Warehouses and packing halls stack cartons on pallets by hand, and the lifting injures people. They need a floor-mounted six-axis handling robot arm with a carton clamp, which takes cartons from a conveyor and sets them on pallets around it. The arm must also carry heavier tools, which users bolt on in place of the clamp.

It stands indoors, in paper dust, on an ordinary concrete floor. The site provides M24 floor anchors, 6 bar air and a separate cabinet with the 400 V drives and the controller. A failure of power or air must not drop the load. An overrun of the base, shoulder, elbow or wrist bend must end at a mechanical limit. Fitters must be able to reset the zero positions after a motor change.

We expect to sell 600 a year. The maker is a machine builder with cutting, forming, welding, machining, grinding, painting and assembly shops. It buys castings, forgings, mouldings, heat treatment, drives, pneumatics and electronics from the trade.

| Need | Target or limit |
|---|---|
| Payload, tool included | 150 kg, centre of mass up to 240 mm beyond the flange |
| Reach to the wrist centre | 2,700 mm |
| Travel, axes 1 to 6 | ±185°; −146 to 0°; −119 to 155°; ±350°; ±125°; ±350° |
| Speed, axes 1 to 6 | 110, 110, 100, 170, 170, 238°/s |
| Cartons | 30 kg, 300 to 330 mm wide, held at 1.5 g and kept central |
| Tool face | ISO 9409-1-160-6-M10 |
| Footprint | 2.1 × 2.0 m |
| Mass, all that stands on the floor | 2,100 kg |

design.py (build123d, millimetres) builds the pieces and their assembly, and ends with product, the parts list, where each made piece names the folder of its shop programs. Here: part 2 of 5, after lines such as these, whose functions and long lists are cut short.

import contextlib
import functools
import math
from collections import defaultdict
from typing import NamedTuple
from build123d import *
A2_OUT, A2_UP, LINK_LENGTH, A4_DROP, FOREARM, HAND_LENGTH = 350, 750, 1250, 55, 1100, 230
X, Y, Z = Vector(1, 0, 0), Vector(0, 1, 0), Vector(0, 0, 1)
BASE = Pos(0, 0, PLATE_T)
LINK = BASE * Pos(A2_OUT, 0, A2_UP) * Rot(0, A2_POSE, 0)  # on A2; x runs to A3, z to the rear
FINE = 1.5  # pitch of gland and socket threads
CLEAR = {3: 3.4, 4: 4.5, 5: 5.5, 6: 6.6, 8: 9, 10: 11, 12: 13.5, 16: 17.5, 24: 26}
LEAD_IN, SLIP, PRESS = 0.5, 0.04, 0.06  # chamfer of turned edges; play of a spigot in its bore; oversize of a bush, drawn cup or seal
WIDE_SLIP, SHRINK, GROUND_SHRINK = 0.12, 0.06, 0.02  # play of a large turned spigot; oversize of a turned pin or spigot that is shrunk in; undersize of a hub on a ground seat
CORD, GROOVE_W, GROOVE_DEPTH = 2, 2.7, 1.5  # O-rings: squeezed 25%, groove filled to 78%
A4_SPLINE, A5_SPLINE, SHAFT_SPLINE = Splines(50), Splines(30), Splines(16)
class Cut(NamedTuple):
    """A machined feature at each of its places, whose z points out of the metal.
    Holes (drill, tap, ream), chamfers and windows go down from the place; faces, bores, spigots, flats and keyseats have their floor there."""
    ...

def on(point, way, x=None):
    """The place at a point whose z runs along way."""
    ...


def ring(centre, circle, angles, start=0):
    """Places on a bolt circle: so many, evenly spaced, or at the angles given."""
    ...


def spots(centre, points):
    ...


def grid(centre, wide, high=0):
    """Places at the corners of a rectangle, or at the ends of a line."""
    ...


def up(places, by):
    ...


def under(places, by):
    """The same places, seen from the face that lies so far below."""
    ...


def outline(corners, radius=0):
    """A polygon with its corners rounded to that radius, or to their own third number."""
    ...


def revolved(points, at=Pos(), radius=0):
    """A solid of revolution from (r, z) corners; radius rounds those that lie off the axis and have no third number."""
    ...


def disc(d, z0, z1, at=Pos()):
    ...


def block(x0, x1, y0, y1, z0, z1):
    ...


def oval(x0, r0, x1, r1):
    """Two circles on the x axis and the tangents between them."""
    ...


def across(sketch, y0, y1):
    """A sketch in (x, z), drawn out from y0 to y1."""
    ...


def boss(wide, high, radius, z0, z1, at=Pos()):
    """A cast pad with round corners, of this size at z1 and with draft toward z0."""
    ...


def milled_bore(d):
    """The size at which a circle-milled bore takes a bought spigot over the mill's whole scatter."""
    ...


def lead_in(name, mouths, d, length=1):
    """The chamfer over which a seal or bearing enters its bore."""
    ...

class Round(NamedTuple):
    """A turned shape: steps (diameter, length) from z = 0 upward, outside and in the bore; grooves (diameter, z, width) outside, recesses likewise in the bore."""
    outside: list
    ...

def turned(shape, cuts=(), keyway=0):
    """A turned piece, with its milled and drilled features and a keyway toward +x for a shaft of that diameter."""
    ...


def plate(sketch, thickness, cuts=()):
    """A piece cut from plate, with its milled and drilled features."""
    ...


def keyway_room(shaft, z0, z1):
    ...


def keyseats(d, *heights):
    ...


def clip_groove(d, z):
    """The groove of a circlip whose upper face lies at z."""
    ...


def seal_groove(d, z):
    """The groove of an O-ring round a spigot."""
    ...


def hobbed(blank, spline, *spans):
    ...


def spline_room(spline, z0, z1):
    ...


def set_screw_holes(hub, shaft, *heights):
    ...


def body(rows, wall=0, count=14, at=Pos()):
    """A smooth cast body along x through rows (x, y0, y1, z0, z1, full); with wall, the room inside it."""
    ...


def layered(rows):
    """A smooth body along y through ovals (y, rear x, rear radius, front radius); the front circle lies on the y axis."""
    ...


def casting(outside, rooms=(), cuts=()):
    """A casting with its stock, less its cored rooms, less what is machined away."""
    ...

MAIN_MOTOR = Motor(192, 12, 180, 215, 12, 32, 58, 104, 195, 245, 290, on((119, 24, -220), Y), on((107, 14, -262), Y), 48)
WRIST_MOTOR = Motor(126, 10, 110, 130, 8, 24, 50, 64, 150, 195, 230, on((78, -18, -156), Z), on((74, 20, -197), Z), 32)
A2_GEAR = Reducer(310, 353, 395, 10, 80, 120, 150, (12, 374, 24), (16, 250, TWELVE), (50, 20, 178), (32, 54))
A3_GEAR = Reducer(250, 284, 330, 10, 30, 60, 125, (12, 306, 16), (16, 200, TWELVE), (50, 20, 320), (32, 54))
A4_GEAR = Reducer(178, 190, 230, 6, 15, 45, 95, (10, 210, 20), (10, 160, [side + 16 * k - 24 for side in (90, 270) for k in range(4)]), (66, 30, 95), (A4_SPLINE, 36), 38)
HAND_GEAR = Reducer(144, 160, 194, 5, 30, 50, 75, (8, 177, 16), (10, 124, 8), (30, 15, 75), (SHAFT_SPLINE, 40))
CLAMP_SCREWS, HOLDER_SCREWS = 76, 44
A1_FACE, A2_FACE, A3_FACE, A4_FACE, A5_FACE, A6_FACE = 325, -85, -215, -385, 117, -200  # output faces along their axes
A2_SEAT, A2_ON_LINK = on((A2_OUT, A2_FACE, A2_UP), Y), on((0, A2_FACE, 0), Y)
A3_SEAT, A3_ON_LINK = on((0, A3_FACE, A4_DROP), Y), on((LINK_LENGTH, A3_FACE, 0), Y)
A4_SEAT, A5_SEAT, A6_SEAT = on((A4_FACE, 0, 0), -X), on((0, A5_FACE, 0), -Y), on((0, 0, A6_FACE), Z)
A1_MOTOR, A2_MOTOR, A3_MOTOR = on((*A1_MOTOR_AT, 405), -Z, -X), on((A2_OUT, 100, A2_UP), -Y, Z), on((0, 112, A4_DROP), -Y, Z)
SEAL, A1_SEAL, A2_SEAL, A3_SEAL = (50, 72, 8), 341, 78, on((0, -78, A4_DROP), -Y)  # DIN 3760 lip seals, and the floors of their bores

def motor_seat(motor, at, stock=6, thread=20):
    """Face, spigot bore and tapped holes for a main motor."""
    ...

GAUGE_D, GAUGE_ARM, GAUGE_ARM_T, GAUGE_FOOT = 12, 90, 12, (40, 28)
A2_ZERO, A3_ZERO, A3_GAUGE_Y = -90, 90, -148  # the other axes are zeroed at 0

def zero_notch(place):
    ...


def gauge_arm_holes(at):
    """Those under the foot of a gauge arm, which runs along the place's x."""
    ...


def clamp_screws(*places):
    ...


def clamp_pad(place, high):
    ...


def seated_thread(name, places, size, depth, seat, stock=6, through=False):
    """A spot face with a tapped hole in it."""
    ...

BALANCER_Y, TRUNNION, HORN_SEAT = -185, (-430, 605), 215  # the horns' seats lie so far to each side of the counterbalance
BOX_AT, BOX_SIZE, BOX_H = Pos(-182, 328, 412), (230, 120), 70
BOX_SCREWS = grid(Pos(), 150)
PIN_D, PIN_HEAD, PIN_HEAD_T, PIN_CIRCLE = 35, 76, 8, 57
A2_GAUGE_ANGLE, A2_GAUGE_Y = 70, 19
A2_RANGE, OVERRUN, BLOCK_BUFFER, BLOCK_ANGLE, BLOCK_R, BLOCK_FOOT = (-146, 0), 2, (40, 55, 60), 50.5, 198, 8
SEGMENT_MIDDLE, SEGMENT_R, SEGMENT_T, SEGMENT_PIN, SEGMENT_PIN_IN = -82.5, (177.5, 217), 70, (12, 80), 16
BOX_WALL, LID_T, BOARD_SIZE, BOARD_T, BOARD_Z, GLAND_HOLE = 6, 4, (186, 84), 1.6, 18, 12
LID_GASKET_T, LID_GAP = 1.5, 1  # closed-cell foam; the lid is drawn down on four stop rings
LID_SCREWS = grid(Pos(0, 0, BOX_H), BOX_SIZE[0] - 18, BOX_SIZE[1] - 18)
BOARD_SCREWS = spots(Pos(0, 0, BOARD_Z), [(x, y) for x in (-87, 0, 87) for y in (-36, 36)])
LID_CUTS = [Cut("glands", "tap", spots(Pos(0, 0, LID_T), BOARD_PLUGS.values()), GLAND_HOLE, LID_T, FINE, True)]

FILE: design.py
BOX_CUTS = [Cut("underside", "flat", under([Pos()], 0), BOX_SIZE[1] + 4, 2, BOX_SIZE[0] + 4),
            Cut("lid face", "flat", [Pos(0, 0, BOX_H)], BOX_SIZE[1] + 10, 3, BOX_SIZE[0] + 10),
            Cut("lid screws", "tap", LID_SCREWS, 4, 10),
            Cut("board screws", "tap", BOARD_SCREWS, 3, 8),
            Cut("foot screws", "drill", under(BOX_SCREWS, 0), CLEAR[6], BOX_WALL, through=True)]


def box_outside():
    return boss(BOX_SIZE[0] - 4, BOX_SIZE[1] - 4, 8, BOX_H + 3, -2)


def box_room():
    wide, high = BOX_SIZE
    with BuildPart() as room:
        add(boss(wide - 4 - 2 * BOX_WALL, high - 4 - 2 * BOX_WALL, 5, BOX_H + 5, BOX_WALL))
        add([boss(20, 20, 6, -BOX_H, 6, p) for p in grid(Pos(0, 0, BOX_H), wide - 8, high - 8)], mode=Mode.SUBTRACT)
        add([revolved([(0, -BOARD_Z), (4.5, -BOARD_Z), (3.6, 0), (0, 0)], p) for p in BOARD_SCREWS], mode=Mode.SUBTRACT)
    return room.part


def make_resolver_box():
    return casting(box_outside(), [box_room()], BOX_CUTS)


def lid_outline():
    with BuildSketch() as flat:
        RectangleRounded(*BOX_SIZE, 10)
        with Locations(up(LID_SCREWS, -BOX_H)):
            Circle(CLEAR[4] / 2, mode=Mode.SUBTRACT)
    return flat.sketch


def make_resolver_lid():
    return plate(lid_outline(), LID_T, LID_CUTS)


def lid_gasket_outline():
    with BuildSketch() as flat:
        RectangleRounded(*BOX_SIZE, 10)
        RectangleRounded(BOX_SIZE[0] - 2 * BOX_WALL, BOX_SIZE[1] - 2 * BOX_WALL, 30, mode=Mode.SUBTRACT)
        with Locations(up(LID_SCREWS, -BOX_H)):
            Circle(4.1, mode=Mode.SUBTRACT)
    return flat.sketch


def make_lid_gasket():
    return plate(lid_gasket_outline(), LID_GASKET_T)


def make_resolver_board():
    with BuildPart() as board:
        with BuildSketch():
            Rectangle(*BOARD_SIZE)
            with Locations(up(BOARD_SCREWS, -BOARD_Z)):
                Circle(1.6, mode=Mode.SUBTRACT)
        extrude(amount=BOARD_T)
    return board.part


# ======================================================================== Link arm
# x from A2, outer y, inner y, half width, full
LINK_SHAPE = [(-85, -255, -40, 216, 0.9), (0, -270, -20, 230, 0.9), (175, -302, -25, 200, 0.9), (330, -326, -45, 170, 0.9), (500, -352, -85, 150, 0.9),
              (660, -366, -120, 141, 0.9), (850, -366, -160, 137, 0.9), (1050, -356, -190, 142, 0.9), (1150, -350, -203, 160, 0.9), (LINK_LENGTH, -346, -203, 174, 0.9)]
LINK_SHAPE += [(LINK_LENGTH + 174 * math.sin(math.radians(a)), -346, -203, 174 * math.cos(math.radians(a)), 0.9) for a in range(10, 81, 10)]
LINK_ROWS = [(x, y0, y1, -half, half, full) for x, y0, y1, half, full in LINK_SHAPE]
LINK_WALL, CUP_R, CUP_FACE, ELBOW_FLOOR = 13, 240, -120, -242
CUP = [(0, CUP_FACE), (CUP_R - 12, CUP_FACE), (CUP_R, -60, 200), (CUP_R, 29), (0, 29)]
CUP_ROOM = [(0, A2_FACE + 4), (166, A2_FACE + 4), (180, -98), (216, -98), (222, -74), (222, 60), (0, 60)]
MOUTH = [(-150, 300), (-150, 130), (-50, 120), (5, 80), (42, 20), (50, -60), (46, -125), (0, -190), (-70, -225), (-70, -300), (-300, -300), (-300, 300)]  # x, z
ELBOW_SLANT = [(1095, -362), (1180, -332), (1300, -284), (1440, -263), (1440, -420), (1095, -420)]  # x, y
EAR, EAR_R, EAR_FACE, EYE_W = (-53, 185), 62, -264, 50
EAR_SEAT = on((EAR[0], EAR_FACE + 14, EAR[1]), -Y)
LINK_PADS = [on((175, -314, 0), -Y), on((1050, -368, 0), -Y)]  # each holds a conduit holder inside
PAD_DEPTH = 36
PAD_SCREWS = [p for pad in LINK_PADS for p in grid(pad, 0, HOLDER_SCREWS)]
LOAD_HOLES, LOAD_BOSS = [on((x, y, z), -Y) for x, y in ((500, -360), (660, -374)) for z in (-85, 85)], [(0, -20), (19, -20), (14, 2), (0, 2)]
CUP_LUG = on((0, -22, 0), Y) * Rot(0, 0, 128) * on((CUP_R, 0, 0), X, Y)
A2_SCREWS = A2_GEAR.carrier_places(A2_ON_LINK, -18)
ACCESS = [Pos(0, -177 - 0.2 * (p.position.X - 88), 0) * p for p in A2_SCREWS if p.position.X > 60]
HUB_COVER_AT, HUB_COVER_D, HUB_COVER_T = on((0, CUP_FACE, 0), -Y), 286, 1.5
HUB_COVER_SCREWS = spots(Pos(), [(-80, 0), (0, 50), (0, -50)])
A3_GAUGE_ARM = on((LINK_LENGTH + 170, A3_GAUGE_Y - GAUGE_ARM, 0), X)
LINK_CUTS = [
    Cut("A2 carrier seat", "bore", [A2_ON_LINK], milled_bore(A2_GEAR.carrier), 5),
    Cut("A3 relief", "face", up([A3_ON_LINK], 14), 352, 12, 270),
    Cut("A3 face", "face", up([A3_ON_LINK], 7), 352, 7),
    Cut("A3 carrier seat", "bore", [A3_ON_LINK], milled_bore(A3_GEAR.carrier), 7),
    Cut("plug seats", "face", ACCESS, 34, 14),
    Cut("A2 screw seats", "face", A2_SCREWS, 26, 190),
    Cut("A2 screws", "drill", A2_SCREWS, CLEAR[16], 18, through=True),
    Cut("A3 screw seats", "face", A3_GEAR.carrier_places(A3_ON_LINK, -22), 28, 7),
    Cut("A3 screws", "drill", A3_GEAR.carrier_places(A3_ON_LINK, -22), CLEAR[16], 22, through=True),
    Cut("pin seat", "face", [EAR_SEAT], PIN_HEAD + 4, 18),
    Cut("pin bore", "bore", up([EAR_SEAT], -132), PIN_D, 132),
    Cut("pin screws", "tap", ring(EAR_SEAT, PIN_CIRCLE, 4, 45), 8, 14),
    Cut("holder screw seats", "face", up(PAD_SCREWS, -9), 14, 10),
    Cut("holder screws", "drill", up(PAD_SCREWS, -9), CLEAR[8], PAD_DEPTH - 9, through=True),
    *seated_thread("load holes", LOAD_HOLES, 12, 32, 22, 3, through=True),
    Cut("cover screws", "tap", [HUB_COVER_AT * p for p in HUB_COVER_SCREWS], 6, 10),
    Cut("gauge arm seat", "flat", [A3_GAUGE_ARM * on((-GAUGE_FOOT[0] / 2 - 1, 0, 10), X, Y)], 20, 57, 110),
    *gauge_arm_holes(A3_GAUGE_ARM),
    zero_notch(on((0, A2_GAUGE_Y, 0), Y) * Rot(0, 0, -A2_GAUGE_ANGLE - A2_ZERO) * on((CUP_R, 0, 0), X))]


@functools.cache
def link_ear():
    with BuildPart() as ear:
        add(across(Pos(*EAR) * Rot(0, 0, -22) * oval(0, EAR_R, 150, 50), EAR_FACE, BALANCER_Y - EYE_W / 2 - 3))
        fillet(ear.edges().group_by(Axis.Y)[0], 10)
    return ear.part


@functools.cache
def link_outside():
    with BuildPart() as link:
        add(body(LINK_ROWS, count=40))
        add(across(outline(MOUTH, 25), -420, CUP_FACE + 10), mode=Mode.SUBTRACT)
        extrude(outline(ELBOW_SLANT, 20), 250, both=True, mode=Mode.SUBTRACT)
        add(revolved(CUP, on((0, 0, 0), Y), 6))
        add(link_ear())
        add(disc(92, BALANCER_Y + EYE_W / 2 + 3, CUP_FACE + 18, on((EAR[0], 0, EAR[1]), Y)))
        for pad in LINK_PADS:
            add(body([(0, -22, 22, -75, 75, 0.9), (28, -28, 28, -81, 81, 0.9)], count=2, at=pad * on((0, 0, 0), Y, -Z)))
        add(body([(0, -24, 24, -104, 104, 0.7), (75, -40, 40, -114, 114, 0.7)], count=2, at=on((1000, -146, 0), Z, -Y)))  # the A3 buffers meet this rib
        add(body([(0, -16, 16, -98, 98, 0.7), (62, -26, 26, -108, 108, 0.7)], count=2, at=on((945, -132, 0), Z, -Y)))
        add([revolved(LOAD_BOSS, p) for p in LOAD_HOLES])
        for z, corners in ((-12, [(-62, 0), (44, -40), (44, 40)]), (12, [(-34, 0), (34, -24), (34, 24)])):
            with BuildSketch(CUP_LUG * Pos(0, 0, z)):
                add(outline(corners, 5))
        loft(ruled=True)
    return link.part


@functools.cache
def link_rooms():
    elbow = on((LINK_LENGTH, 0, 0), Y)
    kept = [revolved([(0, CUP_FACE), (CUP_R - 4, CUP_FACE), (CUP_R + 2, -60), (CUP_R + 2, 40), (0, 40)], on((0, 0, 0), Y)), link_ear(),
            disc(92, BALANCER_Y + EYE_W / 2 + 3, CUP_FACE + 18, on((EAR[0], 0, EAR[1]), Y)), disc(372, ELBOW_FLOOR + 4, -150, elbow),
            *[boss(60, 90, 10, 0, -PAD_DEPTH, pad) for pad in LINK_PADS]]
    hollow = body([(-100, *LINK_ROWS[0][1:]), *LINK_ROWS[1:9], (1180, *LINK_ROWS[8][1:])], LINK_WALL, 20).cut(*kept)
    recess = revolved([(0, ELBOW_FLOOR), (146, ELBOW_FLOOR), (154, -390), (0, -390)], elbow, 8)
    rod_slot = across(Pos(*EAR) * outline([(-70, -50), (55, -50), (150, 70), (-70, 70)], 20), BALANCER_Y - EYE_W / 2 - 2, BALANCER_Y + EYE_W / 2 + 2)
    lugs = [on((0, 0, 0), Y) * Rot(0, 0, SEGMENT_MIDDLE + side * (BLOCK_ANGLE + OVERRUN) - limit) * boss(60, 110, 5, -110, -20, Pos(211, side * (BLOCK_BUFFER[2] / 2 + 56)))
            for side, limit in zip((1, -1), A2_RANGE)]
    return [hollow, recess, rod_slot, revolved(CUP_ROOM, on((0, 0, 0), Y), 5).cut(*lugs)]


def make_link_arm():
    return casting(link_outside(), link_rooms(), LINK_CUTS)


def hub_cover_outline():
    with BuildSketch() as flat:
        Circle(HUB_COVER_D / 2)
        with Locations(HUB_COVER_SCREWS):
            Circle(CLEAR[6] / 2, mode=Mode.SUBTRACT)
    return flat.sketch


def make_hub_cover():
    return plate(hub_cover_outline(), HUB_COVER_T)


# ======================================================================== Counterbalance
# Its z runs from the trunnions to the rod eye; a spring between the housing's front wall and the spring seat pulls the rod in.
# The rod runs in its guide, and the seat on a wear band in a honed and greased liner; the three pivots are greased needle bearings
TRUNNION_POINT = (BASE * Pos(TRUNNION[0], BALANCER_Y, TRUNNION[1])).position
EYE_POINT = (LINK * Pos(EAR[0], BALANCER_Y, EAR[1])).position
BALANCER, EYE_Z = on(TRUNNION_POINT, (EYE_POINT - TRUNNION_POINT).normalized(), Y), (EYE_POINT - TRUNNION_POINT).length
# The housing is one eight-sided casting, parted across the trunnions. A quarter of its section runs from the eaves over the ridge to the parting
CAN_EAVES, CAN_RIDGE, CAN_WALL, CAN_CROWN = (170, 94), (72, 158), 11, 2
REAR_Z, FRONT_Z, NOSE_Z, NOSE_SIZE, GUIDE_FACE, TRUNNION_FACE = -222, 450, 468, 0.3, 474, 172  # the front rises in eight facets to a share of the section
SEAM, SEAM_H = (38, 70), 3
PANELS, PANEL_W, PANEL_CROWN, PANEL_R = [(-196, -48), (78, 426)], 156, 159, 200  # barrelled panels lie sunk between the eaves
REAR_RING, REAR_MOUTH, SPRING_FLOOR = 32, 274, 433
LINER_BORE, LINER_D, LINER_SEAT, LINER_PLAY = 270, 282, 288, 0.2
LINER = Round([(LINER_SEAT - WIDE_SLIP, 25), (LINER_D, 205)], [(LINER_BORE, 230)])  # its collar is shut in between a shoulder and the cover
LINER_Z = REAR_Z + LINER_PLAY
NEEDLE_D, NEEDLE_L, PIVOT_SEAL, LIP_PRELOAD, PIVOT_DEPTH = 45, 20, 4, 0.6, 25
ROD_D, ROD_THREAD, ROD_END, EYE_SHANK, EYE_R = 40, 24, 30, 80, 42
# 112 N/mm: 12 kN with the link upright and 34 kN, or 550 MPa, with it level. Its ends are ground square and stand on pilots higher than the wire is thick;
SPRING_D, SPRING_WIRE, SPRING_COILS, SPRING_FREE = 260, 33, 9.25, 732
SEAT_T, PILOT, WEAR_BAND = 22, (SPRING_D - 2 * SPRING_WIRE - 3, SPRING_WIRE + 2), (LINER_BORE - LINER_PLAY - 5, 3.5, 15)
SPRING_SEAT = Round([(LINER_BORE - 2, SEAT_T), PILOT], [(ROD_THREAD, SEAT_T + PILOT[1])], [WEAR_BAND])
SEAT_VENTS = [Cut("vents", "drill", ring(Pos(0, 0, SPRING_SEAT.length), 120, 4), 20, SPRING_SEAT.length, through=True)]  # the air passes from one side of the seat to the other
SPRING_COLLAR = Round([(SPRING_D + 2, 5), PILOT], [(175, 5 + PILOT[1])])
ROD = Round([(ROD_THREAD, SPRING_SEAT.length - 6), (19.5, 6), (ROD_D, 682), (19.5, 6), (ROD_THREAD, ROD_END - 6)])  # the seat stays clear of the cover at dead centre
GUIDE_D, GUIDE_BUSH_L, WIPER = 62, 30, (ROD_D, 50, 7)
ROD_GUIDE = Round([(GUIDE_D - 2, 30), (GUIDE_D + SHRINK, 36), (76, 8), (GUIDE_D, 13)], [(44, GUIDE_BUSH_L), (41, 50), WIPER[1:]])
GUIDE_Z = GUIDE_FACE - sum(length for _, length in ROD_GUIDE.outside[:2])
ROD_Z = EYE_Z - EYE_SHANK + ROD_END - ROD.length
JACK_SCREW_OUT = 28  # run in, the jack screw holds the rod out while the eye pin is fitted or drawn; in service it is backed off and locked
SPRING_Z, SPRING_END = ROD_Z + SEAT_T, SPRING_FLOOR - SPRING_COLLAR.outside[0][1]
SPRING_FITTED = SPRING_END - SPRING_Z
TRUNNION_MOUTHS, GUIDE_MOUTH = [on((side * TRUNNION_FACE, 0, 0), X * side) for side in (-1, 1)], Pos(0, 0, GUIDE_FACE)
# The cover closes the rear: z runs outward from its joint face
CAP_AT, CAP_FLANGE, CAP_RISE, CAP_GRIP, CAP_BOSS = on((0, 0, REAR_Z), -Z), 14, 10, 12, 22
CAP_SCREWS = grid(Pos(), 300, 164) + grid(Pos(), 128, 284)
CAN_CUTS = [Cut("cover face", "flat", [CAP_AT], 2 * CAN_RIDGE[1] + 14, 4, 2 * CAN_EAVES[0] + 10),
            Cut("liner way", "face", up([CAP_AT], -REAR_RING - 2), LINER_D + 1, REAR_RING + 2, REAR_MOUTH - 4),
            Cut("liner seat", "bore", up([CAP_AT], -LINER.outside[0][1] - LINER_PLAY), LINER_SEAT, LINER.outside[0][1] + LINER_PLAY, REAR_MOUTH - 4),
            Cut("cover screws", "tap", [CAP_AT * p for p in CAP_SCREWS], 8, 21),
            Cut("guide face", "face", [GUIDE_MOUTH], 104, 4),
            Cut("guide bore", "bore", up([GUIDE_MOUTH], -40), GUIDE_D, 40),
            Cut("bearing faces", "face", TRUNNION_MOUTHS, 84, 3),
            Cut("bearing bores", "bore", up(TRUNNION_MOUTHS, -PIVOT_DEPTH), NEEDLE_D, PIVOT_DEPTH), lead_in("bearing", TRUNNION_MOUTHS, NEEDLE_D)]
CAP_CUTS = [Cut("joint face", "flat", under([Pos()], 0), 2 * CAN_RIDGE[1] + 14, 3, 2 * CAN_EAVES[0] + 10),
            Cut("screw seats", "face", up(CAP_SCREWS, CAP_GRIP), 18, 6), Cut("screws", "drill", up(CAP_SCREWS, CAP_GRIP), CLEAR[8], CAP_GRIP, through=True),
            *seated_thread("jack screw", [Pos(0, 0, CAP_BOSS)], 16, CAP_BOSS, 50, 3, through=True),
            Cut("breather", "drill", [Pos(0, 50, CAP_FLANGE + CAP_RISE)], 14, CAP_FLANGE + CAP_RISE, through=True)]
EYE_END = on((-EYE_SHANK, 0, EYE_W / 2), -X)
EYE_CUTS = [Cut("bearing bore", "bore", [Pos(0, 0, -0.5)], NEEDLE_D, EYE_W + 0.5), lead_in("bearing", [Pos(0, 0, EYE_W), on((0, 0, 0), -Z)], NEEDLE_D),
            Cut("shoulder", "flat", [EYE_END], 60, 3, 60), Cut("rod", "tap", [EYE_END], ROD_THREAD, ROD_END + 5)]
TRUNNION_PIN = Round([(PIN_HEAD, PIN_HEAD_T), (PIN_D - 0.02, HORN_SEAT - TRUNNION_FACE + PIVOT_DEPTH - 0.2)])
EYE_PIN = Round([(PIN_HEAD, PIN_HEAD_T), (PIN_D - 0.02, 128)])
EYE_MIDDLE, GREASE_WAY = PIN_HEAD_T + BALANCER_Y - EAR_SEAT.position.Y, 6.8
PIN_CUTS = [Cut("screws", "drill", under(ring(Pos(), PIN_CIRCLE, 4, 45), 0), CLEAR[8], PIN_HEAD_T, through=True), Cut("nipple", "tap", under([Pos()], 0), 8, 8)]
TRUNNION_PIN_CUTS = [Cut("grease way", "drill", under([Pos()], 0), GREASE_WAY, TRUNNION_PIN.length, through=True), *PIN_CUTS]
EYE_PIN_CUTS = [Cut("grease way", "drill", under([Pos()], 0), GREASE_WAY, EYE_MIDDLE + 3), Cut("grease outlet", "drill", [on((PIN_D / 2, 0, EYE_MIDDLE), X)], 3, PIN_D / 2), *PIN_CUTS]


def can_section(more=0, radius=8):
    """The housing's outline, so much larger all round. Its top and bottom are crowned for draft."""
    (x0, y0), (x1, y1) = CAN_EAVES, CAN_RIDGE
    slope = math.atan2(y1 - y0, x0 - x1)
    quarter = [(x0 + more, y0 + more * math.tan(math.pi / 4 - slope / 2)), (x1 + more * math.tan(slope / 2), y1 + more)]
    half = [*quarter, (0, y1 + more + CAN_CROWN, 0), *[(-x, y) for x, y in quarter[::-1]]]
    return outline(half + [(-x, -y, *sharp) for x, y, *sharp in half], radius)


def can_loft(levels):
    """Through sections (z, so much larger, share of its size)."""
    with BuildPart() as hull:
        for z, more, share in levels:
            with BuildSketch(Plane.XY.offset(z)):
                add(scale(can_section(more), share, about=(0, 0, 0), mode=Mode.PRIVATE))
        loft(ruled=True)
    return hull.part


def side_panels(wall=0):
    """The four hollows in the housing's sides; with wall, they reach that much further."""
    return [boss(z1 - z0 + 2 * wall, PANEL_W + 2 * wall, 10 + wall, CAN_EAVES[0] + 5, CAN_EAVES[0] - 50, on((0, 0, (z0 + z1) / 2), X * side, Z))
            .cut(disc(2 * (PANEL_R - wall), z0 - 50, z1 + 50, Pos(side * (PANEL_CROWN - PANEL_R), 0))) for z0, z1 in PANELS for side in (-1, 1)]


@functools.cache
def can_outside():
    with BuildPart() as can:
        add(can_loft([(REAR_Z - 4, 0, 1), (SEAM[0], 0, 1), (SEAM[0] + SEAM_H, SEAM_H, 1), (SEAM[1] - SEAM_H, SEAM_H, 1), (SEAM[1], 0, 1),
                      (FRONT_Z - 3, 0, 1), (FRONT_Z, -3, 1), (NOSE_Z, 0, NOSE_SIZE)]))
        add(side_panels(), mode=Mode.SUBTRACT)
        add(disc(90, NOSE_Z - 2, GUIDE_FACE + 4))
        add([revolved([(0, -4), (38, -4), (36, 3), (0, 3)], mouth) for mouth in TRUNNION_MOUTHS])
    return can.part


@functools.cache
def can_room():
    collar, floor = SPRING_COLLAR.outside[0][0] / 2 + 1.5, SPRING_END - 2
    with BuildPart() as room:
        with BuildSketch(Plane.XY.offset(REAR_Z + REAR_RING)):
            add(can_section(-CAN_WALL, 14))
        extrude(amount=floor - REAR_Z - REAR_RING)
        add(side_panels(CAN_WALL), mode=Mode.SUBTRACT)
        add([revolved([(0, -PIVOT_DEPTH - 4), (32, -PIVOT_DEPTH - 4), (52, 0), (0, 0)], mouth) for mouth in TRUNNION_MOUTHS], mode=Mode.SUBTRACT)
        add(revolved([(0, REAR_Z - 10), (REAR_MOUTH / 2, REAR_Z - 10), (REAR_MOUTH / 2, REAR_Z + REAR_RING + 5), (collar, REAR_Z + REAR_RING + 5), (collar, SPRING_FLOOR),
                      (86, SPRING_FLOOR), (50, SPRING_FLOOR + 9), (GUIDE_D / 2 - 4, SPRING_FLOOR + 9), (GUIDE_D / 2 - 4, GUIDE_FACE + 10), (0, GUIDE_FACE + 10)]))
    return room.part


def make_balancer_housing():
    return casting(can_outside(), [can_room()], CAN_CUTS)


def can_cover_blank():
    """It rises in eight facets, as the nose does."""
    return can_loft([(-3, 0, 1), (CAP_FLANGE, -1, 1), (CAP_FLANGE + CAP_RISE, 0, 0.4)])


def make_balancer_cover():
    return casting(can_cover_blank(), cuts=CAP_CUTS)


def tube(d, wall, length):
    with BuildPart() as piece:
        with BuildSketch():
            Circle(d / 2)
            Circle(d / 2 - wall, mode=Mode.SUBTRACT)
        extrude(amount=length)
    return piece.part


def make_balancer_liner():
    return turned(LINER)


def make_balancer_spring():
    return tube(SPRING_D, SPRING_WIRE, SPRING_FITTED)


def make_spring_collar():
    return turned(SPRING_COLLAR)


def make_rod_guide():
    return turned(ROD_GUIDE)


def make_balancer_rod():
    return turned(ROD)


def make_spring_seat():
    return turned(SPRING_SEAT, SEAT_VENTS)


def rod_eye_outline():
    with BuildSketch() as flat:
        Circle(EYE_R)
        Rectangle(EYE_SHANK + 3, 46, align=(Align.MAX, Align.CENTER))
        fillet([v for v in flat.vertices() if -EYE_R < v.X < 0], 20)
    return flat.sketch


def make_rod_eye():
    return plate(rod_eye_outline(), EYE_W, EYE_CUTS)


def make_trunnion_pin():
    return turned(TRUNNION_PIN, TRUNNION_PIN_CUTS)


def make_eye_pin():
    return turned(EYE_PIN, EYE_PIN_CUTS)


# ======================================================================== Belt drives
class Belt(NamedTuple):
    """An HTD belt drive of two equal pulleys."""
    pitch: float
    teeth: int
    width: float
    cord: float  # from the pulley's rim to the pitch line
    back: float
    groove: float
    depth: float
    roller: float  # the tension roller runs on its back
    throw: float  # of the roller's eccentric

    @property
    def rim(self):
        return round(self.pitch * self.teeth / math.pi - 2 * self.cord, 2)


class BeltRun(NamedTuple):
    """A belt round pulleys at the origin and at x = centres. It is a little longer than these need, and a roller on the +y side takes that up."""
    belt: Belt
    centres: float
    screw_x: float
    length: float

    @property
    def reach(self):
        return (self.belt.rim + self.belt.roller) / 2 + self.belt.back + SLIP

    def strands(self, y):
        """Slope and length of the strand from each pulley to a roller at that height."""
        x = self.screw_x + self.belt.throw
        return [(math.asin(self.reach / math.hypot(u, y)) - math.atan2(y, u), math.sqrt(u * u + y * y - self.reach ** 2)) for u in (x, self.centres - x)]

    @property
    def roller(self):
        y = round(self.reach, 1)
        while sum(slope * self.reach + long for slope, long in self.strands(y)) < self.length - self.centres - self.belt.pitch * self.belt.teeth:
            y = round(y - 0.1, 1)
        return Vector(self.screw_x + self.belt.throw, y)

    @property
    def screw(self):
        return Pos(self.screw_x, self.roller.Y)


ARM_BELT, WRIST_BELT = Belt(8, 30, 20, 0.686, 2.6, 5.4, 3.6, 56, 4), Belt(5, 48, 15, 0.572, 1.7, 3.2, 2.2, 36, 3)
MOTOR_STEP = 168
A5_APEX, A6_APEX = -291, -190  # where the cross shafts meet the A4 line, from the wrist centre
ARM_RUN, A5_RUN, A6_RUN = BeltRun(ARM_BELT, MOTOR_STEP, MOTOR_STEP / 2, 584), BeltRun(WRIST_BELT, -A5_APEX, 50, 825), BeltRun(WRIST_BELT, -A6_APEX, 92, 625)


# ======================================================================== Forearm
ARM_BACK, ARM_FRONT, ARM_WALL, NOSE_R = -250, FOREARM + A4_FACE - A4_GEAR.flange_from, 11, 123
A4_ON_ARM = Pos(FOREARM, 0) * A4_SEAT  # the reducer's flange lies sunk in the nose, flush with its rim
# x from A3, bottom z, top z, half width, full
ARM_SHAPE = [(ARM_BACK + 10, -258, 258, 104, 0.75), (-130, -250, 244, 106, 0.7), (-20, -222, 218, 107, 0.6), (90, -168, 186, 108, 0.5), (200, -138, 146, 111, 0.3),
             (340, -123, 124, 118, 0.05), (440, -120, 120, 120, 0), (590, -120, 120, 120, 0), (ARM_FRONT + 4, -NOSE_R, NOSE_R, NOSE_R, 0)]
NOSE_ROOM = [(0, 570), (106, 570), (106, 600), (91, 632), (91, 674), (112, 674), (112, ARM_FRONT + 20), (0, ARM_FRONT + 20)]
ARM_ROWS = [(x, z0, z1, -half, half, full) for x, z0, z1, half, full in ARM_SHAPE]
ARM_PARTED = on((0, 0, 0), -Y)
BACK_SIZE, BACK_T = (218, 530, 64), 12

BACK_AT = on((ARM_BACK, 0, 0), -X, -Y)
BACK_SCREWS = grid(Pos(), 194, 360) + grid(Pos(), 194, 120) + grid(Pos(), 70, 506)
BACK_PINS = grid(Pos(), 194)
WRIST_MOTORS = {name: on((ARM_BACK - BACK_T, 0, z), X, Y) for name, z in (("A4", MOTOR_STEP), ("A5", -MOTOR_STEP), ("A6", 0))}
BULKHEAD = -115  # rear face of the A4 tube's bearing
BEARING_SCREWS = ring(on((BULKHEAD, 0, 0), -X), 94, 4, 45)  # their washers hold its outer ring
# The conduit runs between two prongs that carry the A3 buffers, midway between the ends of the travel
PRONG_ANGLE, PRONG_R, PRONG_GAP, PRONG_T, PRONG_W, COLLAR_SCREWS = 18, 272, 60, 23, 48, 88
PRONG_ROOT, PRONG_NOTCH = 24, 70  # the slot and the notch in the prongs' foot reach so far in, since the conduit slants toward A3
PRONGS = on((0, -180, A4_DROP), -Y) * Rot(0, 0, PRONG_ANGLE) * Pos(PRONG_R, 0)
BUFFERS = [PRONGS * on((0, side * (PRONG_GAP / 2 + PRONG_T), -PRONG_W / 2), Y * side) for side in (1, -1)]
ARM_CLAMP = on((-20, 111, 204), Y, -X)
ARM_CLIP, ARM_FAIRLEAD, ARM_GUIDE = on((-205, 100, -95), Y, -Z), on((-70, 100, -105), Y, Vector(1, 0, 0.6)), on((340, 114, 0), Y)
ARM_FLAT = [(84, 262, 104), (121, 240, 62)]  # the flat on the near side: how far out, half length, half height
# Through the window the arm belts are hooked over the motor pulleys, and their tension is measured
WINDOW_AT, WINDOW_SIZE, WINDOW_RIM, WINDOW_COVER_T = on((-184, 111, 45), Y), (100, 242, 26), 17, 3
WINDOW_SCREWS = spots(Pos(), [(x, y) for x in (-41, 41) for y in (-94, 0, 94)])
A4_GAUGE_ARM = on((ARM_FRONT + 24 - GAUGE_ARM, NOSE_R + 1, 0), Y)
A3_NOTCH = on((0, A3_GAUGE_Y, A4_DROP), Y) * Rot(0, 0, -A3_ZERO) * on((168, 0, 0), X)
ARM_CUTS = [
    Cut("reducer face", "face", under([A3_SEAT], -A3_GEAR.flange_to), 342, 4, 270),
    Cut("reducer bore", "bore", under([A3_SEAT], -A3_GEAR.length - 1), milled_bore(A3_GEAR.case), 66, 268),
    Cut("input", "face", [on((0, -70, A4_DROP), -Y), on((0, 74, A4_DROP), Y)], 56, 42),
    Cut("seal", "bore", [A3_SEAL], SEAL[1], 10, 56),
    lead_in("seal", up([A3_SEAL], 9), SEAL[1]),
    Cut("reducer screws", "tap", A3_GEAR.case_places(A3_SEAT, A3_GEAR.flange_to), 12, 28),
    *motor_seat(MAIN_MOTOR, A3_MOTOR, 4, 26),
    Cut("window face", "flat", [WINDOW_AT * Rot(0, 0, 90)], WINDOW_SIZE[0] + 10, 3, WINDOW_SIZE[1] + 10),
    Cut("window screws", "tap", [WINDOW_AT * p for p in WINDOW_SCREWS], 6, 11),
    zero_notch(A3_NOTCH),
    clamp_screws(ARM_CLAMP),
    Cut("collar screws", "tap", grid(PRONGS, 0, COLLAR_SCREWS), 6, 12),
    *seated_thread("hose clip", [ARM_CLIP, ARM_FAIRLEAD, ARM_GUIDE], 6, 12, 30, 6, through=True),
    Cut("buffers", "tap", BUFFERS, 8, 14),
    Cut("motor plate face", "flat", [BACK_AT * Rot(0, 0, 90)], BACK_SIZE[0] + 10, 4, BACK_SIZE[1] + 10),
    Cut("tube bearing", "bore", [on((BULKHEAD + 16, 0, 0), -X)], 80, 20, 70),
    lead_in("tube bearing", [on((BULKHEAD - 2, 0, 0), -X)], 80),
    *seated_thread("bearing screws", BEARING_SCREWS, 6, 13, 20, 4),
    Cut("motor plate screws", "tap", [BACK_AT * p for p in BACK_SCREWS], 8, 16),
    Cut("motor plate pins", "ream", [BACK_AT * p for p in BACK_PINS], 8, 12),
    Cut("gauge arm seat", "flat", [A4_GAUGE_ARM], GAUGE_FOOT[1] + 16, 3, GAUGE_FOOT[0] + 16),
    *gauge_arm_holes(A4_GAUGE_ARM),
    Cut("wrist face", "face", under([A4_ON_ARM], -A4_GEAR.flange_from), 2 * NOSE_R + 12, 4, 218),
    Cut("A4 flange seat", "face", under([A4_ON_ARM], -A4_GEAR.flange_to), A4_GEAR.flange + 1.5, A4_GEAR.flange_to - A4_GEAR.flange_from, 176),
    Cut("A4 reducer bore", "bore", under([A4_ON_ARM], -A4_GEAR.length - 1), milled_bore(A4_GEAR.case), A4_GEAR.length - A4_GEAR.flange_to + 1, 176),
    Cut("A4 reducer screws", "tap", A4_GEAR.case_places(A4_ON_ARM, A4_GEAR.flange_to), 10, 23)]
BACK_CUTS = [Cut("motor spigots", "bore", [Pos(0, y, -0.5) for y in (-MOTOR_STEP, 0, MOTOR_STEP)], milled_bore(WRIST_MOTOR.spigot), BACK_T + 0.5, WRIST_MOTOR.spigot - 4),
             Cut("motor screws", "tap", [p for y in (-MOTOR_STEP, 0, MOTOR_STEP) for p in ring(Pos(0, y, BACK_T), WRIST_MOTOR.circle, 4, 45)], 8, BACK_T, through=True),
             Cut("roller studs", "drill", [Pos(side * ARM_RUN.roller.Y, side * ARM_RUN.screw_x, BACK_T) for side in (-1, 1)], CLEAR[12], BACK_T, through=True),
             Cut("rim screws", "drill", up(BACK_SCREWS, BACK_T), CLEAR[8], BACK_T, through=True),
             Cut("pins", "ream", up(BACK_PINS, BACK_T), 8, BACK_T, through=True)]


@functools.cache
def arm_outside():
    a3 = on((0, 0, A4_DROP), -Y)
    with BuildPart() as arm:
        add(body(ARM_ROWS, count=22, at=ARM_PARTED))
        for out, long, high in ARM_FLAT:
            with BuildSketch(Plane.XZ.offset(out)), Locations((165, 8)):
                Ellipse(long, high)
        loft(ruled=True)
        add(boss(*BACK_SIZE, -26, 4, BACK_AT))
        add(revolved([(0, -24), (164, -24), (174, 0), (172, 95), (167, 159), (0, 159)], a3, 5))
        add(revolved([(0, 87), (136, 87), (139, 170), (0, 170)], a3, 1.5), mode=Mode.SUBTRACT)
        add(boss(198, 198, 18, 40, A3_MOTOR.position.Y + 4, on((0, 0, A4_DROP), Y)))
        add(clamp_pad(ARM_CLAMP, ARM_CLAMP.position.Y))
        add(boss(*WINDOW_SIZE, -34, 3, WINDOW_AT))
        add(boss(GAUGE_FOOT[0] + 4, GAUGE_FOOT[1] + 4, 8, -12, 3, A4_GAUGE_ARM))
        outer = PRONG_GAP / 2 + PRONG_T
        with BuildSketch(PRONGS) as prongs:
            add(outline([(-68, -outer), (26, -outer), (26, outer), (-68, outer)]))
            add(oval(-PRONG_ROOT, PRONG_GAP / 2, 40, PRONG_GAP / 2), mode=Mode.SUBTRACT)
            fillet([v for v in prongs.vertices() if abs(v.X + PRONG_ROOT) > 1], 7)
        extrude(amount=PRONG_W, dir=Y)
        foot = [(-125, -outer), (26, -outer), (26, -PRONG_GAP / 2), (-PRONG_NOTCH, -PRONG_GAP / 2, 25), (-PRONG_ROOT - PRONG_GAP / 2, outer), (-125, outer)]
        extrude(PRONGS * Pos(0, 0, -PRONG_W) * outline(foot, 7), 75, dir=Y)
    return arm.part


@functools.cache
def arm_rooms():
    a3, a4 = on((0, 0, A4_DROP), -Y), on((0, 0, 0), X)
    kept = [disc(300, 72, 200, a3), boss(200, 200, 20, 200, 76, on((0, 0, A4_DROP), Y)), block(BULKHEAD - 2, BULKHEAD + 21, -200, 200, -300, 300)]
    hollow = body([(ARM_BACK + 26, *ARM_ROWS[0][1:]), *ARM_ROWS[1:-1]], ARM_WALL, 18, ARM_PARTED).cut(*kept)
    mouth = boss(BACK_SIZE[0] - 52, BACK_SIZE[1] - 56, 50, 40, -40, BACK_AT)
    window = boss(WINDOW_SIZE[0] - 2 * WINDOW_RIM, WINDOW_SIZE[1] - 2 * WINDOW_RIM, 14, 10, -45, WINDOW_AT)
    return [hollow, mouth, window, disc(44, 70, A3_MOTOR.position.Y + 4, on((0, 0, A4_DROP), Y)), revolved(NOSE_ROOM, a4, 3), *[disc(72, BULKHEAD - 10, BULKHEAD + 32, a4 * Pos(0, z)) for z in (-150, 0, 160)]]


def make_arm_housing():
    return casting(arm_outside(), arm_rooms(), ARM_CUTS)


def window_cover_outline():
    with BuildSketch() as flat:
        RectangleRounded(*WINDOW_SIZE)
        with Locations(WINDOW_SCREWS):
            Circle(CLEAR[6] / 2, mode=Mode.SUBTRACT)
    return flat.sketch


def make_window_cover():
    return plate(window_cover_outline(), WINDOW_COVER_T)


def motor_plate_outline():
    with BuildSketch() as flat:
        RectangleRounded(*BACK_SIZE)
        with GridLocations(0, MOTOR_STEP, 1, 3):
            Circle(WRIST_MOTOR.spigot / 2 - 1.5, mode=Mode.SUBTRACT)
    return flat.sketch


def make_motor_plate():
    return plate(motor_plate_outline(), BACK_T, BACK_CUTS)


# ---- Three concentric shafts take the wrist drives through the forearm. They are located at the rear, and slide in splines at the front,
# so that the wrist plugs on as a unit, and the housing's growth with heat leaves its gears alone
# The A5 tube's bearing has a seat of its own in the A4 pulley, behind the end of the A4 tube, and goes in when that pulley is on. The hubs are pressed on cold, over keys
A4_PULLEY_X, A5_PULLEY_X, COUPLING_X, A4_TUBE_X, A5_TUBE_X, A6_SHAFT_X, A5_BEARING_X = -221, -247, -256, -142, -184, -211, -158
PULLEY_FACE, PULLEY_SCREW, A4_PULLEY_SCREW, COUPLING_SCREW = 22, 78, 94, 22
A4_PULLEY = Round([(ARM_BELT.rim, PULLEY_FACE), (67, 82), (56, 2)], [(57, 58), (55, 18), (50 - GROUND_SHRINK, 30)], [], [clip_groove(55, A5_BEARING_X - A4_PULLEY_X)])
A5_PULLEY = Round([(ARM_BELT.rim, PULLEY_FACE), (53, 63), (36, 4)], [(44, 63), (30 - GROUND_SHRINK, 26)])
A4_PULLEY_CUTS, A5_PULLEY_CUTS = [set_screw_holes(67, 50, A4_PULLEY_SCREW)], [set_screw_holes(53, 30, PULLEY_SCREW)]
A4_PULLEY_CUTS += [Cut("way to the A5 set screw", "drill", [on((34, 0, A5_PULLEY_X + PULLEY_SCREW - A4_PULLEY_X), X)], 8, 7, through=True)]
COUPLING = Round([(40, 68)], [(WRIST_MOTOR.shaft - GROUND_SHRINK, 47), (SHAFT_SPLINE.bore, 21)], [], [(31.5, 42, 4)])
COUPLING_CUTS = [set_screw_holes(40, WRIST_MOTOR.shaft, COUPLING_SCREW)]
A4_TUBE = Round([(50, 43), (54, 717), (A4_SPLINE.tip, 34)], [(38, 794)], [A4_SPLINE.neck(760)])
A5_TUBE = Round([(30, 40), (32, 779), (A5_SPLINE.tip, 30)], [(20, 849)], [A5_SPLINE.neck(819)])
A4_TUBE_CUTS, A5_TUBE_CUTS = [keyseats(50, 17.5)], [keyseats(30, 13)]
# The A6 shaft floats by 1 each way between its motor and its pinion. A bush at mid-span keeps it from whirling.
A6_SHAFT = Round([(SHAFT_SPLINE.tip, 897)], [], [SHAFT_SPLINE.neck(25), SHAFT_SPLINE.neck(868.5)])
SPLINE_SLEEVE, SLEEVE_ON, SLEEVE_PIN, STEADY_BUSH_X = Round([(22, 35)], [(SHAFT_SPLINE.bore, 35)]), 16, 10, 230
A6_SHAFT_CUTS = [Cut("spring pin", "drill", [on((8, 0, A6_SHAFT.length - SLEEVE_ON + SLEEVE_PIN), X)], 3, 16, through=True)]
SPLINE_SLEEVE_CUTS = [Cut("spring pin", "drill", [on((11, 0, SLEEVE_PIN), X)], 3, 22, through=True)]


def splined_end(shape):
    """From the last groove to the upper end."""
    return (sum(shape.grooves[-1][1:]), shape.length)


def groove_places(belt):
    """The middle of each groove's round bottom, with x pointing outward."""
    return [Rot(0, 0, 360 * (k + 0.5) / belt.teeth) * Pos(belt.rim / 2 - belt.depth + belt.groove / 2, 0) for k in range(belt.teeth)]


def toothed(blank, belt, z0, z1):
    groove = Solid.extrude(Pos(0, 0, z0) * oval(0, belt.groove / 2, belt.depth, belt.groove / 2), Z * (z1 - z0))
    with BuildPart() as pulley:
        add(blank)
        add([place * groove for place in groove_places(belt)], mode=Mode.SUBTRACT)
    return pulley.part


def make_a4_pulley():
    return toothed(turned(A4_PULLEY, A4_PULLEY_CUTS, keyway=A4_PULLEY.inside[-1][0]), ARM_BELT, 0, PULLEY_FACE)


def make_a5_pulley():
    return toothed(turned(A5_PULLEY, A5_PULLEY_CUTS, keyway=A5_PULLEY.inside[-1][0]), ARM_BELT, 0, PULLEY_FACE)


def make_coupling():
    motor_shaft, deep = COUPLING.inside[0]
    return casting(turned(COUPLING, COUPLING_CUTS), [keyway_room(motor_shaft, 0, COUPLING.recesses[0][1]), spline_room(SHAFT_SPLINE, deep, COUPLING.length)])


def make_a4_tube():
    return hobbed(turned(A4_TUBE, A4_TUBE_CUTS), A4_SPLINE, splined_end(A4_TUBE))


def make_a5_tube():
    return hobbed(turned(A5_TUBE, A5_TUBE_CUTS), A5_SPLINE, splined_end(A5_TUBE))


def make_a6_shaft():
    return hobbed(turned(A6_SHAFT, A6_SHAFT_CUTS), SHAFT_SPLINE, (0, A6_SHAFT.grooves[0][1]), splined_end(A6_SHAFT))


def make_spline_sleeve():
    return casting(turned(SPLINE_SLEEVE, SPLINE_SLEEVE_CUTS), [spline_room(SHAFT_SPLINE, 0, SPLINE_SLEEVE.length)])


# ======================================================================== In-line wrist
COVER_Y, CHEEK_Y, CARTRIDGE_Y, BELT_REAR = -112, 114, -62, -278
FORK_COLLAR = [(0, A4_FACE - 6), (98, A4_FACE - 6), (98, -366), (60, -338), (0, -338)]
FORK_ROWS = [(-372, -72, 78, -64, 64, 0.3), (-300, -80, 100, -62, 62, 0.7), (-235, -80, 104, -61, 61, 0.8), (A6_APEX, -80, 104, -54, 54, 0.8),
             (-163, -80, 104, -39, 39, 0.8), (-146, -80, 104, -29, 29, 0.8), (-138, -80, 104, -13, 13, 0.8)]
FORK_ROOM = [(-348, -44, 56, -42, 42, 0.5), (-300, -46, 74, -50, 50, 0.7), (-235, -46, 76, -49, 49, 0.7), (-195, -46, 76, -37, 37, 0.7), (-165, -46, 76, -29, 29, 0.7), (-150, -46, 76, -16, 16, 0.7)]
BELT_CASE = [(-59, -292, 64, 54), (-80, -286, 74, 68), (-98, -280, 84, 83), (COVER_Y - 3, BELT_REAR, 86, 86)]
BELT_ROOM = [(-70, A5_APEX, 52, 44), (-82, -286, 60, 54), (-98, -280, 67, 66), (-130, BELT_REAR, 68, 68)]
COVER = [(COVER_Y + 3, BELT_REAR, 86.5, 86.5), (-121, BELT_REAR, 84, 84), (-131, BELT_REAR, 72, 72), (-137, BELT_REAR, 48, 48)]
COVER_ROOM = [(COVER_Y + 5, BELT_REAR, 69, 69), (-121, BELT_REAR, 64, 64), (-131, BELT_REAR, 44, 44)]
COVER_FACE = on((0, COVER_Y, 0), -Y)
COVER_SCREWS = ring(COVER_FACE, 154, (-48, 0, 48)) + spots(COVER_FACE, [(-20 - 80 * k, z) for k in range(4) for z in (-77, 77)]) + ring(COVER_FACE * Pos(BELT_REAR, 0), 154, (145, 215))
CHEEK = [(CHEEK_Y - 3, -288, 57, 104), (124, -287, 54, 101), (135, -286, 47, 93), (141, -283, 37, 81)]
# Friction under the cheek's eight screws holds 3,000 N m, the dowels aside
CHEEK_FACE, CHEEK_GRIP, CHEEK_PIN_D = on((0, CHEEK_Y, 0), Y), 13, 12
CHEEK_PAD, CHEEK_PAD_SIZE = CHEEK_FACE * Pos(-240, 0), (200, 108, 49)
CHEEK_SCREWS, CHEEK_PINS = grid(CHEEK_PAD, 152, 48) + grid(CHEEK_PAD, 56, 80), grid(CHEEK_PAD, 116)
CHEEK_GUIDE, A5_GAUGE = on((CHEEK_PAD.position.X, CHEEK[-1][0], 0), Y), on((-102, CHEEK[-1][0] - 1, 0), Y)
# The spiral mitre gears run in oil, in the fork and in the swivel housing; lip seals and O-rings keep it from the belts and the forearm.
# Places along a gear's axis count from its apex. A shim behind each gear sets its mounting distance, for 0.1 of backlash
MITRE_M, MITRE_Z, MITRE_FACE, MITRE_SPIRAL, MITRE_PLAY = 2.5, 26, 13, 35, 0.1
MITRE_TOE, MITRE_KEY, MITRE_BACK, MITRE_HUB, MITRE_END, SHIM_T = 23, 38, 48, 48, 52, 1
MITRE_SEAT = MITRE_END + SHIM_T
CARTRIDGE_SEATS, INPUT_SEAT = [on((x, CARTRIDGE_Y, 0), -Y) for x in (A5_APEX, A6_APEX)], on((-372, 0, 0), -X, Z)
# Each cartridge holds a located bearing, a lip seal and a floating bearing
CARTRIDGE_D, CARTRIDGE_CIRCLE, CARTRIDGE_FROM = 72, 84, 48.5
CROSS_CARTRIDGE = Round([(CARTRIDGE_D - SLIP, 13.5), (96, 6), (55, 28)], [(47, 18.5), (42, 29)], [seal_groove(CARTRIDGE_D, 8)], [clip_groove(47, 4.5)])
INPUT_CARTRIDGE = Round([(CARTRIDGE_D - SLIP, 32.5), (96, 6), (60, 5)], [(55, 17.5), (47, 26)], [seal_groove(CARTRIDGE_D, 24)], [clip_groove(55, 4.5)])
CROSS_CARTRIDGE_CUTS, INPUT_CARTRIDGE_CUTS = ([Cut("screws", "drill", ring(Pos(0, 0, shape.outside[0][1] + 6), CARTRIDGE_CIRCLE, 4, 45), CLEAR[5], 6, through=True)]
                                              for shape in (CROSS_CARTRIDGE, INPUT_CARTRIDGE))
FORK_PLUGS = [on((-246, 0, side * 59), Z * side) for side in (1, -1)]  # fill and drain
SWIVEL_BEARING_Y = -62
A5_ROLLER_SEAT, A6_ROLLER_SEAT = CARTRIDGE_SEATS[0] * A5_RUN.screw, on((A6_APEX, -77, 0), -Y) * A6_RUN.screw
# The steady in the fork's nose locates the A6 pinion both ways
STEADY_D, STEADY_X, STEADY_SEAT, NOSE_WALL = 38, A6_APEX - MITRE_TOE + 1, on((-148, 0, 0), X), 18
STEADY = Round([(STEADY_D - SLIP, 64), (64, 6)], [(32, 13), (27, 10), (20 - FINE, 32), (20, 15)], [seal_groove(STEADY_D, 58)], [clip_groove(32, 4)])
STEADY_SCREWS = ring(Pos(), 52, 3)
STEADY_CUTS = [Cut("screws", "drill", up(STEADY_SCREWS, STEADY.length), CLEAR[5], 6, through=True)]
WRIST_BUFFERS = [on((-195.5, 0, side * 53), Z * side) for side in (-1, 1)]  # the hand meets them 2 degrees past the range of A5, and 4 degrees before the fork
COVER_PLUG, PLUG_HOLE = on((-130, COVER[-1][0], 0), -Y), 26  # the A5 belt's tension is felt through it
COVER_GASKET_T, COVER_GAP = 0.5, 0.4
FORK_CUTS = [
    Cut("cover face", "flat", [COVER_FACE * Pos(BELT_REAR / 2, 0)], 184, 3, 184 - BELT_REAR),
    Cut("collar face", "face", up([A4_SEAT], 3), 206, 3),
    Cut("carrier seat", "bore", [A4_SEAT], milled_bore(A4_GEAR.carrier), 3),
    Cut("cartridge seats", "face", CARTRIDGE_SEATS, 98, 10, 62),
    Cut("input seat", "face", [INPUT_SEAT], 98, 14, 62),
    Cut("cartridge bores", "bore", up([*CARTRIDGE_SEATS, INPUT_SEAT], -40), CARTRIDGE_D, 40, 62),
    lead_in("cartridge", [*CARTRIDGE_SEATS, INPUT_SEAT], CARTRIDGE_D, CORD),
    Cut("cartridge screws", "tap", [p for seat in (*CARTRIDGE_SEATS, INPUT_SEAT) for p in ring(seat, CARTRIDGE_CIRCLE, 4, 45)], 5, 12),
    *seated_thread("A5 roller", [A5_ROLLER_SEAT], 6, 14, 24, 18),
    *seated_thread("A6 roller", [A6_ROLLER_SEAT], 6, 12, 46, 14),
    Cut("steady seat", "face", [STEADY_SEAT], 68, 11),
    Cut("steady", "bore", up([STEADY_SEAT], -NOSE_WALL - 2), STEADY_D, NOSE_WALL + 2),
    lead_in("steady", [STEADY_SEAT], STEADY_D, CORD),
    Cut("steady screws", "tap", [STEADY_SEAT * p for p in STEADY_SCREWS], 5, 12),
    Cut("buffer seats", "face", WRIST_BUFFERS, 42, 8),
    Cut("buffers", "tap", WRIST_BUFFERS, 8, 9),
    Cut("cover screws", "tap", COVER_SCREWS, 6, 10),
    Cut("cheek face", "flat", [CHEEK_PAD], CHEEK_PAD_SIZE[1] + 16, 4, CHEEK_PAD_SIZE[0] + 16),
    Cut("swivel bearing", "bore", [on((0, SWIVEL_BEARING_Y - 10, 0), Y)], 90, 14, 78),
    lead_in("swivel bearing", [on((0, BELT_CASE[0][0], 0), Y)], 90),
    Cut("cheek screws", "tap", CHEEK_SCREWS, 12, 27.5),
    Cut("cheek pins", "ream", CHEEK_PINS, CHEEK_PIN_D, 18),
    Cut("carrier screw seats", "face", A4_GEAR.carrier_places(A4_SEAT, -15), 21, 27),
    Cut("carrier screws", "drill", under(A4_GEAR.carrier_places(A4_SEAT), 0), CLEAR[10], 15, through=True),
    *seated_thread("oil plugs", FORK_PLUGS, 12, 20, 22, 13, through=True),
    zero_notch(on((-376, FORK_COLLAR[1][0], 0), Y))]
COVER_CUTS = [Cut("joint face", "flat", under([COVER_FACE * Pos(BELT_REAR / 2, 0)], 0), 184, 3, 184 - BELT_REAR),
              Cut("screw seats", "face", up(COVER_SCREWS, 8), 16, 16), Cut("screws", "drill", up(COVER_SCREWS, 8), CLEAR[6], 8, through=True),
              Cut("plug", "drill", [COVER_PLUG], PLUG_HOLE, 8, through=True)]
CHEEK_HOLES = HAND_GEAR.carrier_places(A5_SEAT, -11)
CHEEK_CUTS = [Cut("joint face", "flat", under([CHEEK_FACE * Pos(-120, 0)], 0), 220, 3, 460),
              Cut("carrier seat", "bore", [A5_SEAT], milled_bore(HAND_GEAR.carrier), 3),
              Cut("plug room", "face", up([A5_SEAT], -4), 21, 4),
              Cut("pins", "ream", under(CHEEK_PINS, 0), CHEEK_PIN_D, 15),
              Cut("carrier screw seats", "face", CHEEK_HOLES, 21, 14), Cut("carrier screws", "drill", CHEEK_HOLES, CLEAR[10], 15, through=True),
              Cut("fork screw seats", "face", up(CHEEK_SCREWS, CHEEK_GRIP), 25, 15), Cut("fork screws", "drill", up(CHEEK_SCREWS, CHEEK_GRIP), CLEAR[12], CHEEK_GRIP, through=True),
              Cut("gauge seat", "face", [A5_GAUGE], 21, 2), Cut("gauge", "ream", [A5_GAUGE], GAUGE_D, 26, through=True),
              Cut("hose guide", "tap", [CHEEK_GUIDE], 6, 12)]


@functools.cache
def fork_outside():
    with BuildPart() as fork:
        add(body(FORK_ROWS))
        add(revolved(FORK_COLLAR, on((0, 0, 0), X), 4))
        add(layered(BELT_CASE))
        add(boss(*CHEEK_PAD_SIZE, -64, 4, CHEEK_PAD))
        add(disc(66, -NOSE_WALL, 4, STEADY_SEAT))
    return fork.part


@functools.cache
def fork_rooms():
    belts = layered(BELT_ROOM).cut(disc(112, -76, -50, on((0, 0, 0), Y)), disc(30, -10, 3, A6_ROLLER_SEAT))
    gears = body(FORK_ROOM, count=10).cut(block(STEADY_SEAT.position.X - NOSE_WALL, 0, -22, 36, -60, 60))
    return [gears, belts, *[disc(64, -35, 22, seat) for seat in (*CARTRIDGE_SEATS, INPUT_SEAT)], disc(84, -90, -40, on((0, 0, 0), Y))]


def make_wrist_fork():
    return casting(fork_outside(), fork_rooms(), FORK_CUTS)


def make_belt_cover():
    return casting(layered(COVER), [layered(COVER_ROOM)], COVER_CUTS)


def cover_gasket_outline():
    with BuildSketch() as flat:
        add(oval(BELT_REAR, BELT_CASE[-1][2], 0, BELT_CASE[-1][3]))
        add(oval(BELT_REAR, BELT_ROOM[-1][2], 0, BELT_ROOM[-1][3]), mode=Mode.SUBTRACT)
        with Locations([COVER_FACE.inverse() * p for p in COVER_SCREWS]):
            Circle(CLEAR[6] / 2, mode=Mode.SUBTRACT)
    return flat.sketch


def make_cover_gasket():
    return plate(cover_gasket_outline(), COVER_GASKET_T)


def make_fork_cheek():
    return casting(layered(CHEEK), cuts=CHEEK_CUTS)


BALL = [(0, -79.5), (38, -79.5), (38, -55), (66, -55, 45), (96, -28, 80), (110, 15, 160), (112, 70, 300), (106, 114), (0, 114)]  # r, y, blend
BALL_ROOM = [(0, -41), (62, -41), (86, -20), (96, 8), (90, 16), (60, 20), (60, 40), (76, 40), (76, 71), (95, 71), (95, 140), (0, 140)]
NECK = [(0, 50), (53, 50), (59, 86), (97, 128), (97, 153), (0, 153)]  # r, depth under the wrist centre
NECK_ROOM = [(0, 110), (60, 110), (76, 120), (76, 180), (0, 180)]
A5_AXIS, A6_AXIS = on((0, 0, 0), Y), on((0, 0, 0), -Z)
SWIVEL_PLUGS = [on((0, 10, 119), Z), on((-106, 6, 0), -X)]  # fill and drain
PLATE_Y, RETAINER_DEPTH, INPUT_BEARINGS = 36, 107, (57, 95)  # the bearing plate's seat; under the wrist centre, the retainer's seat and the bearings
BEARING_PLATE_SCREWS, RETAINER_SCREWS = ring(Pos(), 140, 4, 45), ring(Pos(), 60, 4, 45)
SWIVEL_CUTS = [
    Cut("rim", "face", up([A5_AXIS], CHEEK_Y - 3), 226, 3, 180),
    Cut("A5 flange seat", "face", under([A5_SEAT], -HAND_GEAR.flange_to), HAND_GEAR.flange + 3, 44, 150),
    Cut("A5 reducer bore", "bore", up([A5_AXIS], PLATE_Y), milled_bore(HAND_GEAR.case), 31, 112),
    Cut("A5 reducer screws", "tap", HAND_GEAR.case_places(A5_SEAT, HAND_GEAR.flange_to), 8, 17),
    Cut("bearing plate screws", "tap", [A5_AXIS * p for p in up(BEARING_PLATE_SCREWS, PLATE_Y)], 6, 10),
    Cut("gear room", "face", up([A5_AXIS], -51), 60, 12),
    Cut("sleeve bearing", "bore", up([A5_AXIS], -66), 55, 15),
    lead_in("sleeve bearing", up([A5_AXIS], -51), 55),
    Cut("journal end", "face", under([A5_AXIS], 76.5), 86, 3),
    Cut("sleeve seal", "bore", under([A5_AXIS], 65), 50, 12),
    lead_in("sleeve seal", under([A5_AXIS], 76.5), 50),
    Cut("journal", "spigot", under([A5_AXIS], -SWIVEL_BEARING_Y), 70, 14.5, 80),
    Cut("A6 flange seat", "face", under([A6_SEAT], -HAND_GEAR.flange_to), 204, 3, 140),
    Cut("A6 reducer bore", "bore", under([A6_SEAT], -HAND_GEAR.length - 1), milled_bore(HAND_GEAR.case), 26, 150),
    Cut("retainer seat", "face", up([A6_AXIS], RETAINER_DEPTH), 76, 4),
    Cut("input shaft way", "face", up([A6_AXIS], 51), 41, 57),
    Cut("input bearings", "bore", up([A6_AXIS], INPUT_BEARINGS[0]), 47, 50, 41),
    lead_in("input bearing", up([A6_AXIS], RETAINER_DEPTH), 47),
    Cut("retainer screws", "tap", [A6_AXIS * p for p in up(RETAINER_SCREWS, RETAINER_DEPTH)], 5, 11),
    Cut("A6 reducer screws", "tap", HAND_GEAR.case_places(A6_SEAT, HAND_GEAR.flange_to), 8, 17),
    *seated_thread("oil plugs", SWIVEL_PLUGS, 12, 32, 21, 5, through=True),
    zero_notch(on((0, HAND_GEAR.flange / 2, -142), Y)),
    zero_notch(on((0, CHEEK_Y - 3, -A5_GAUGE.position.X), Y))]


@functools.cache
def swivel_outside():
    with BuildPart() as swivel:
        add(revolved(BALL, A5_AXIS))
        add(revolved(NECK, A6_AXIS, 3))
        add(body([(100, -22, 22, -28, 28, 0.7), (120, -18, 18, -24, 24, 0.7)], count=2, at=on((0, 20, 0), X, Z)))
        add(boss(28, 28, 13, -8, 2, SWIVEL_PLUGS[1]))  # the pad for the drain plug's sealing ring
    return swivel.part


@functools.cache
def swivel_rooms():
    post = revolved([(0, 53), (30, 53), (42, 120), (0, 120)], A6_AXIS)
    return [revolved(BALL_ROOM, A5_AXIS, 3).cut(post), revolved(NECK_ROOM, A6_AXIS, 3)]


def make_swivel_housing():
    return casting(swivel_outside(), swivel_rooms(), SWIVEL_CUTS)


# Short shafts of the wrist. Those that carry a mitre gear start so far from its apex. Every hub is keyed and shrunk on
INNER_PULLEY_Y, OUTER_PULLEY_Y, WRIST_PULLEY_W, CROSS_END = 79, 102, 20, 96
HEAD_FROM, CLIP_FROM, NOSE_FROM, SLEEVE_FROM = 20.5, 18, 10, -39
CROSS_SHAFT = Round([(26, 2.5), (20, 98)])
A5_PINION = Round([(30, 74), (36, 72)], [(19, 60), (24, 17), (A5_SPLINE.bore, 69)], [clip_groove(30, 4)], [(31, 118, 6)])
A6_PINION = Round([(15, 13.5), (20, 28.5), (26, 12), (18, 133), (SHAFT_SPLINE.tip, 26)], [], [SHAFT_SPLINE.neck(187)])
A6_SLEEVE = Round([(25, 9.5), (28, 47.5), (30, 48), (38, 12), (35, 21)], [(19, 121), (24, 17)], [clip_groove(30, 61)])
A5_INPUT = Round([(20, 19), (26, 2), (18, 141), (SHAFT_SPLINE.tip, 41)], [], [SHAFT_SPLINE.neck(162)])
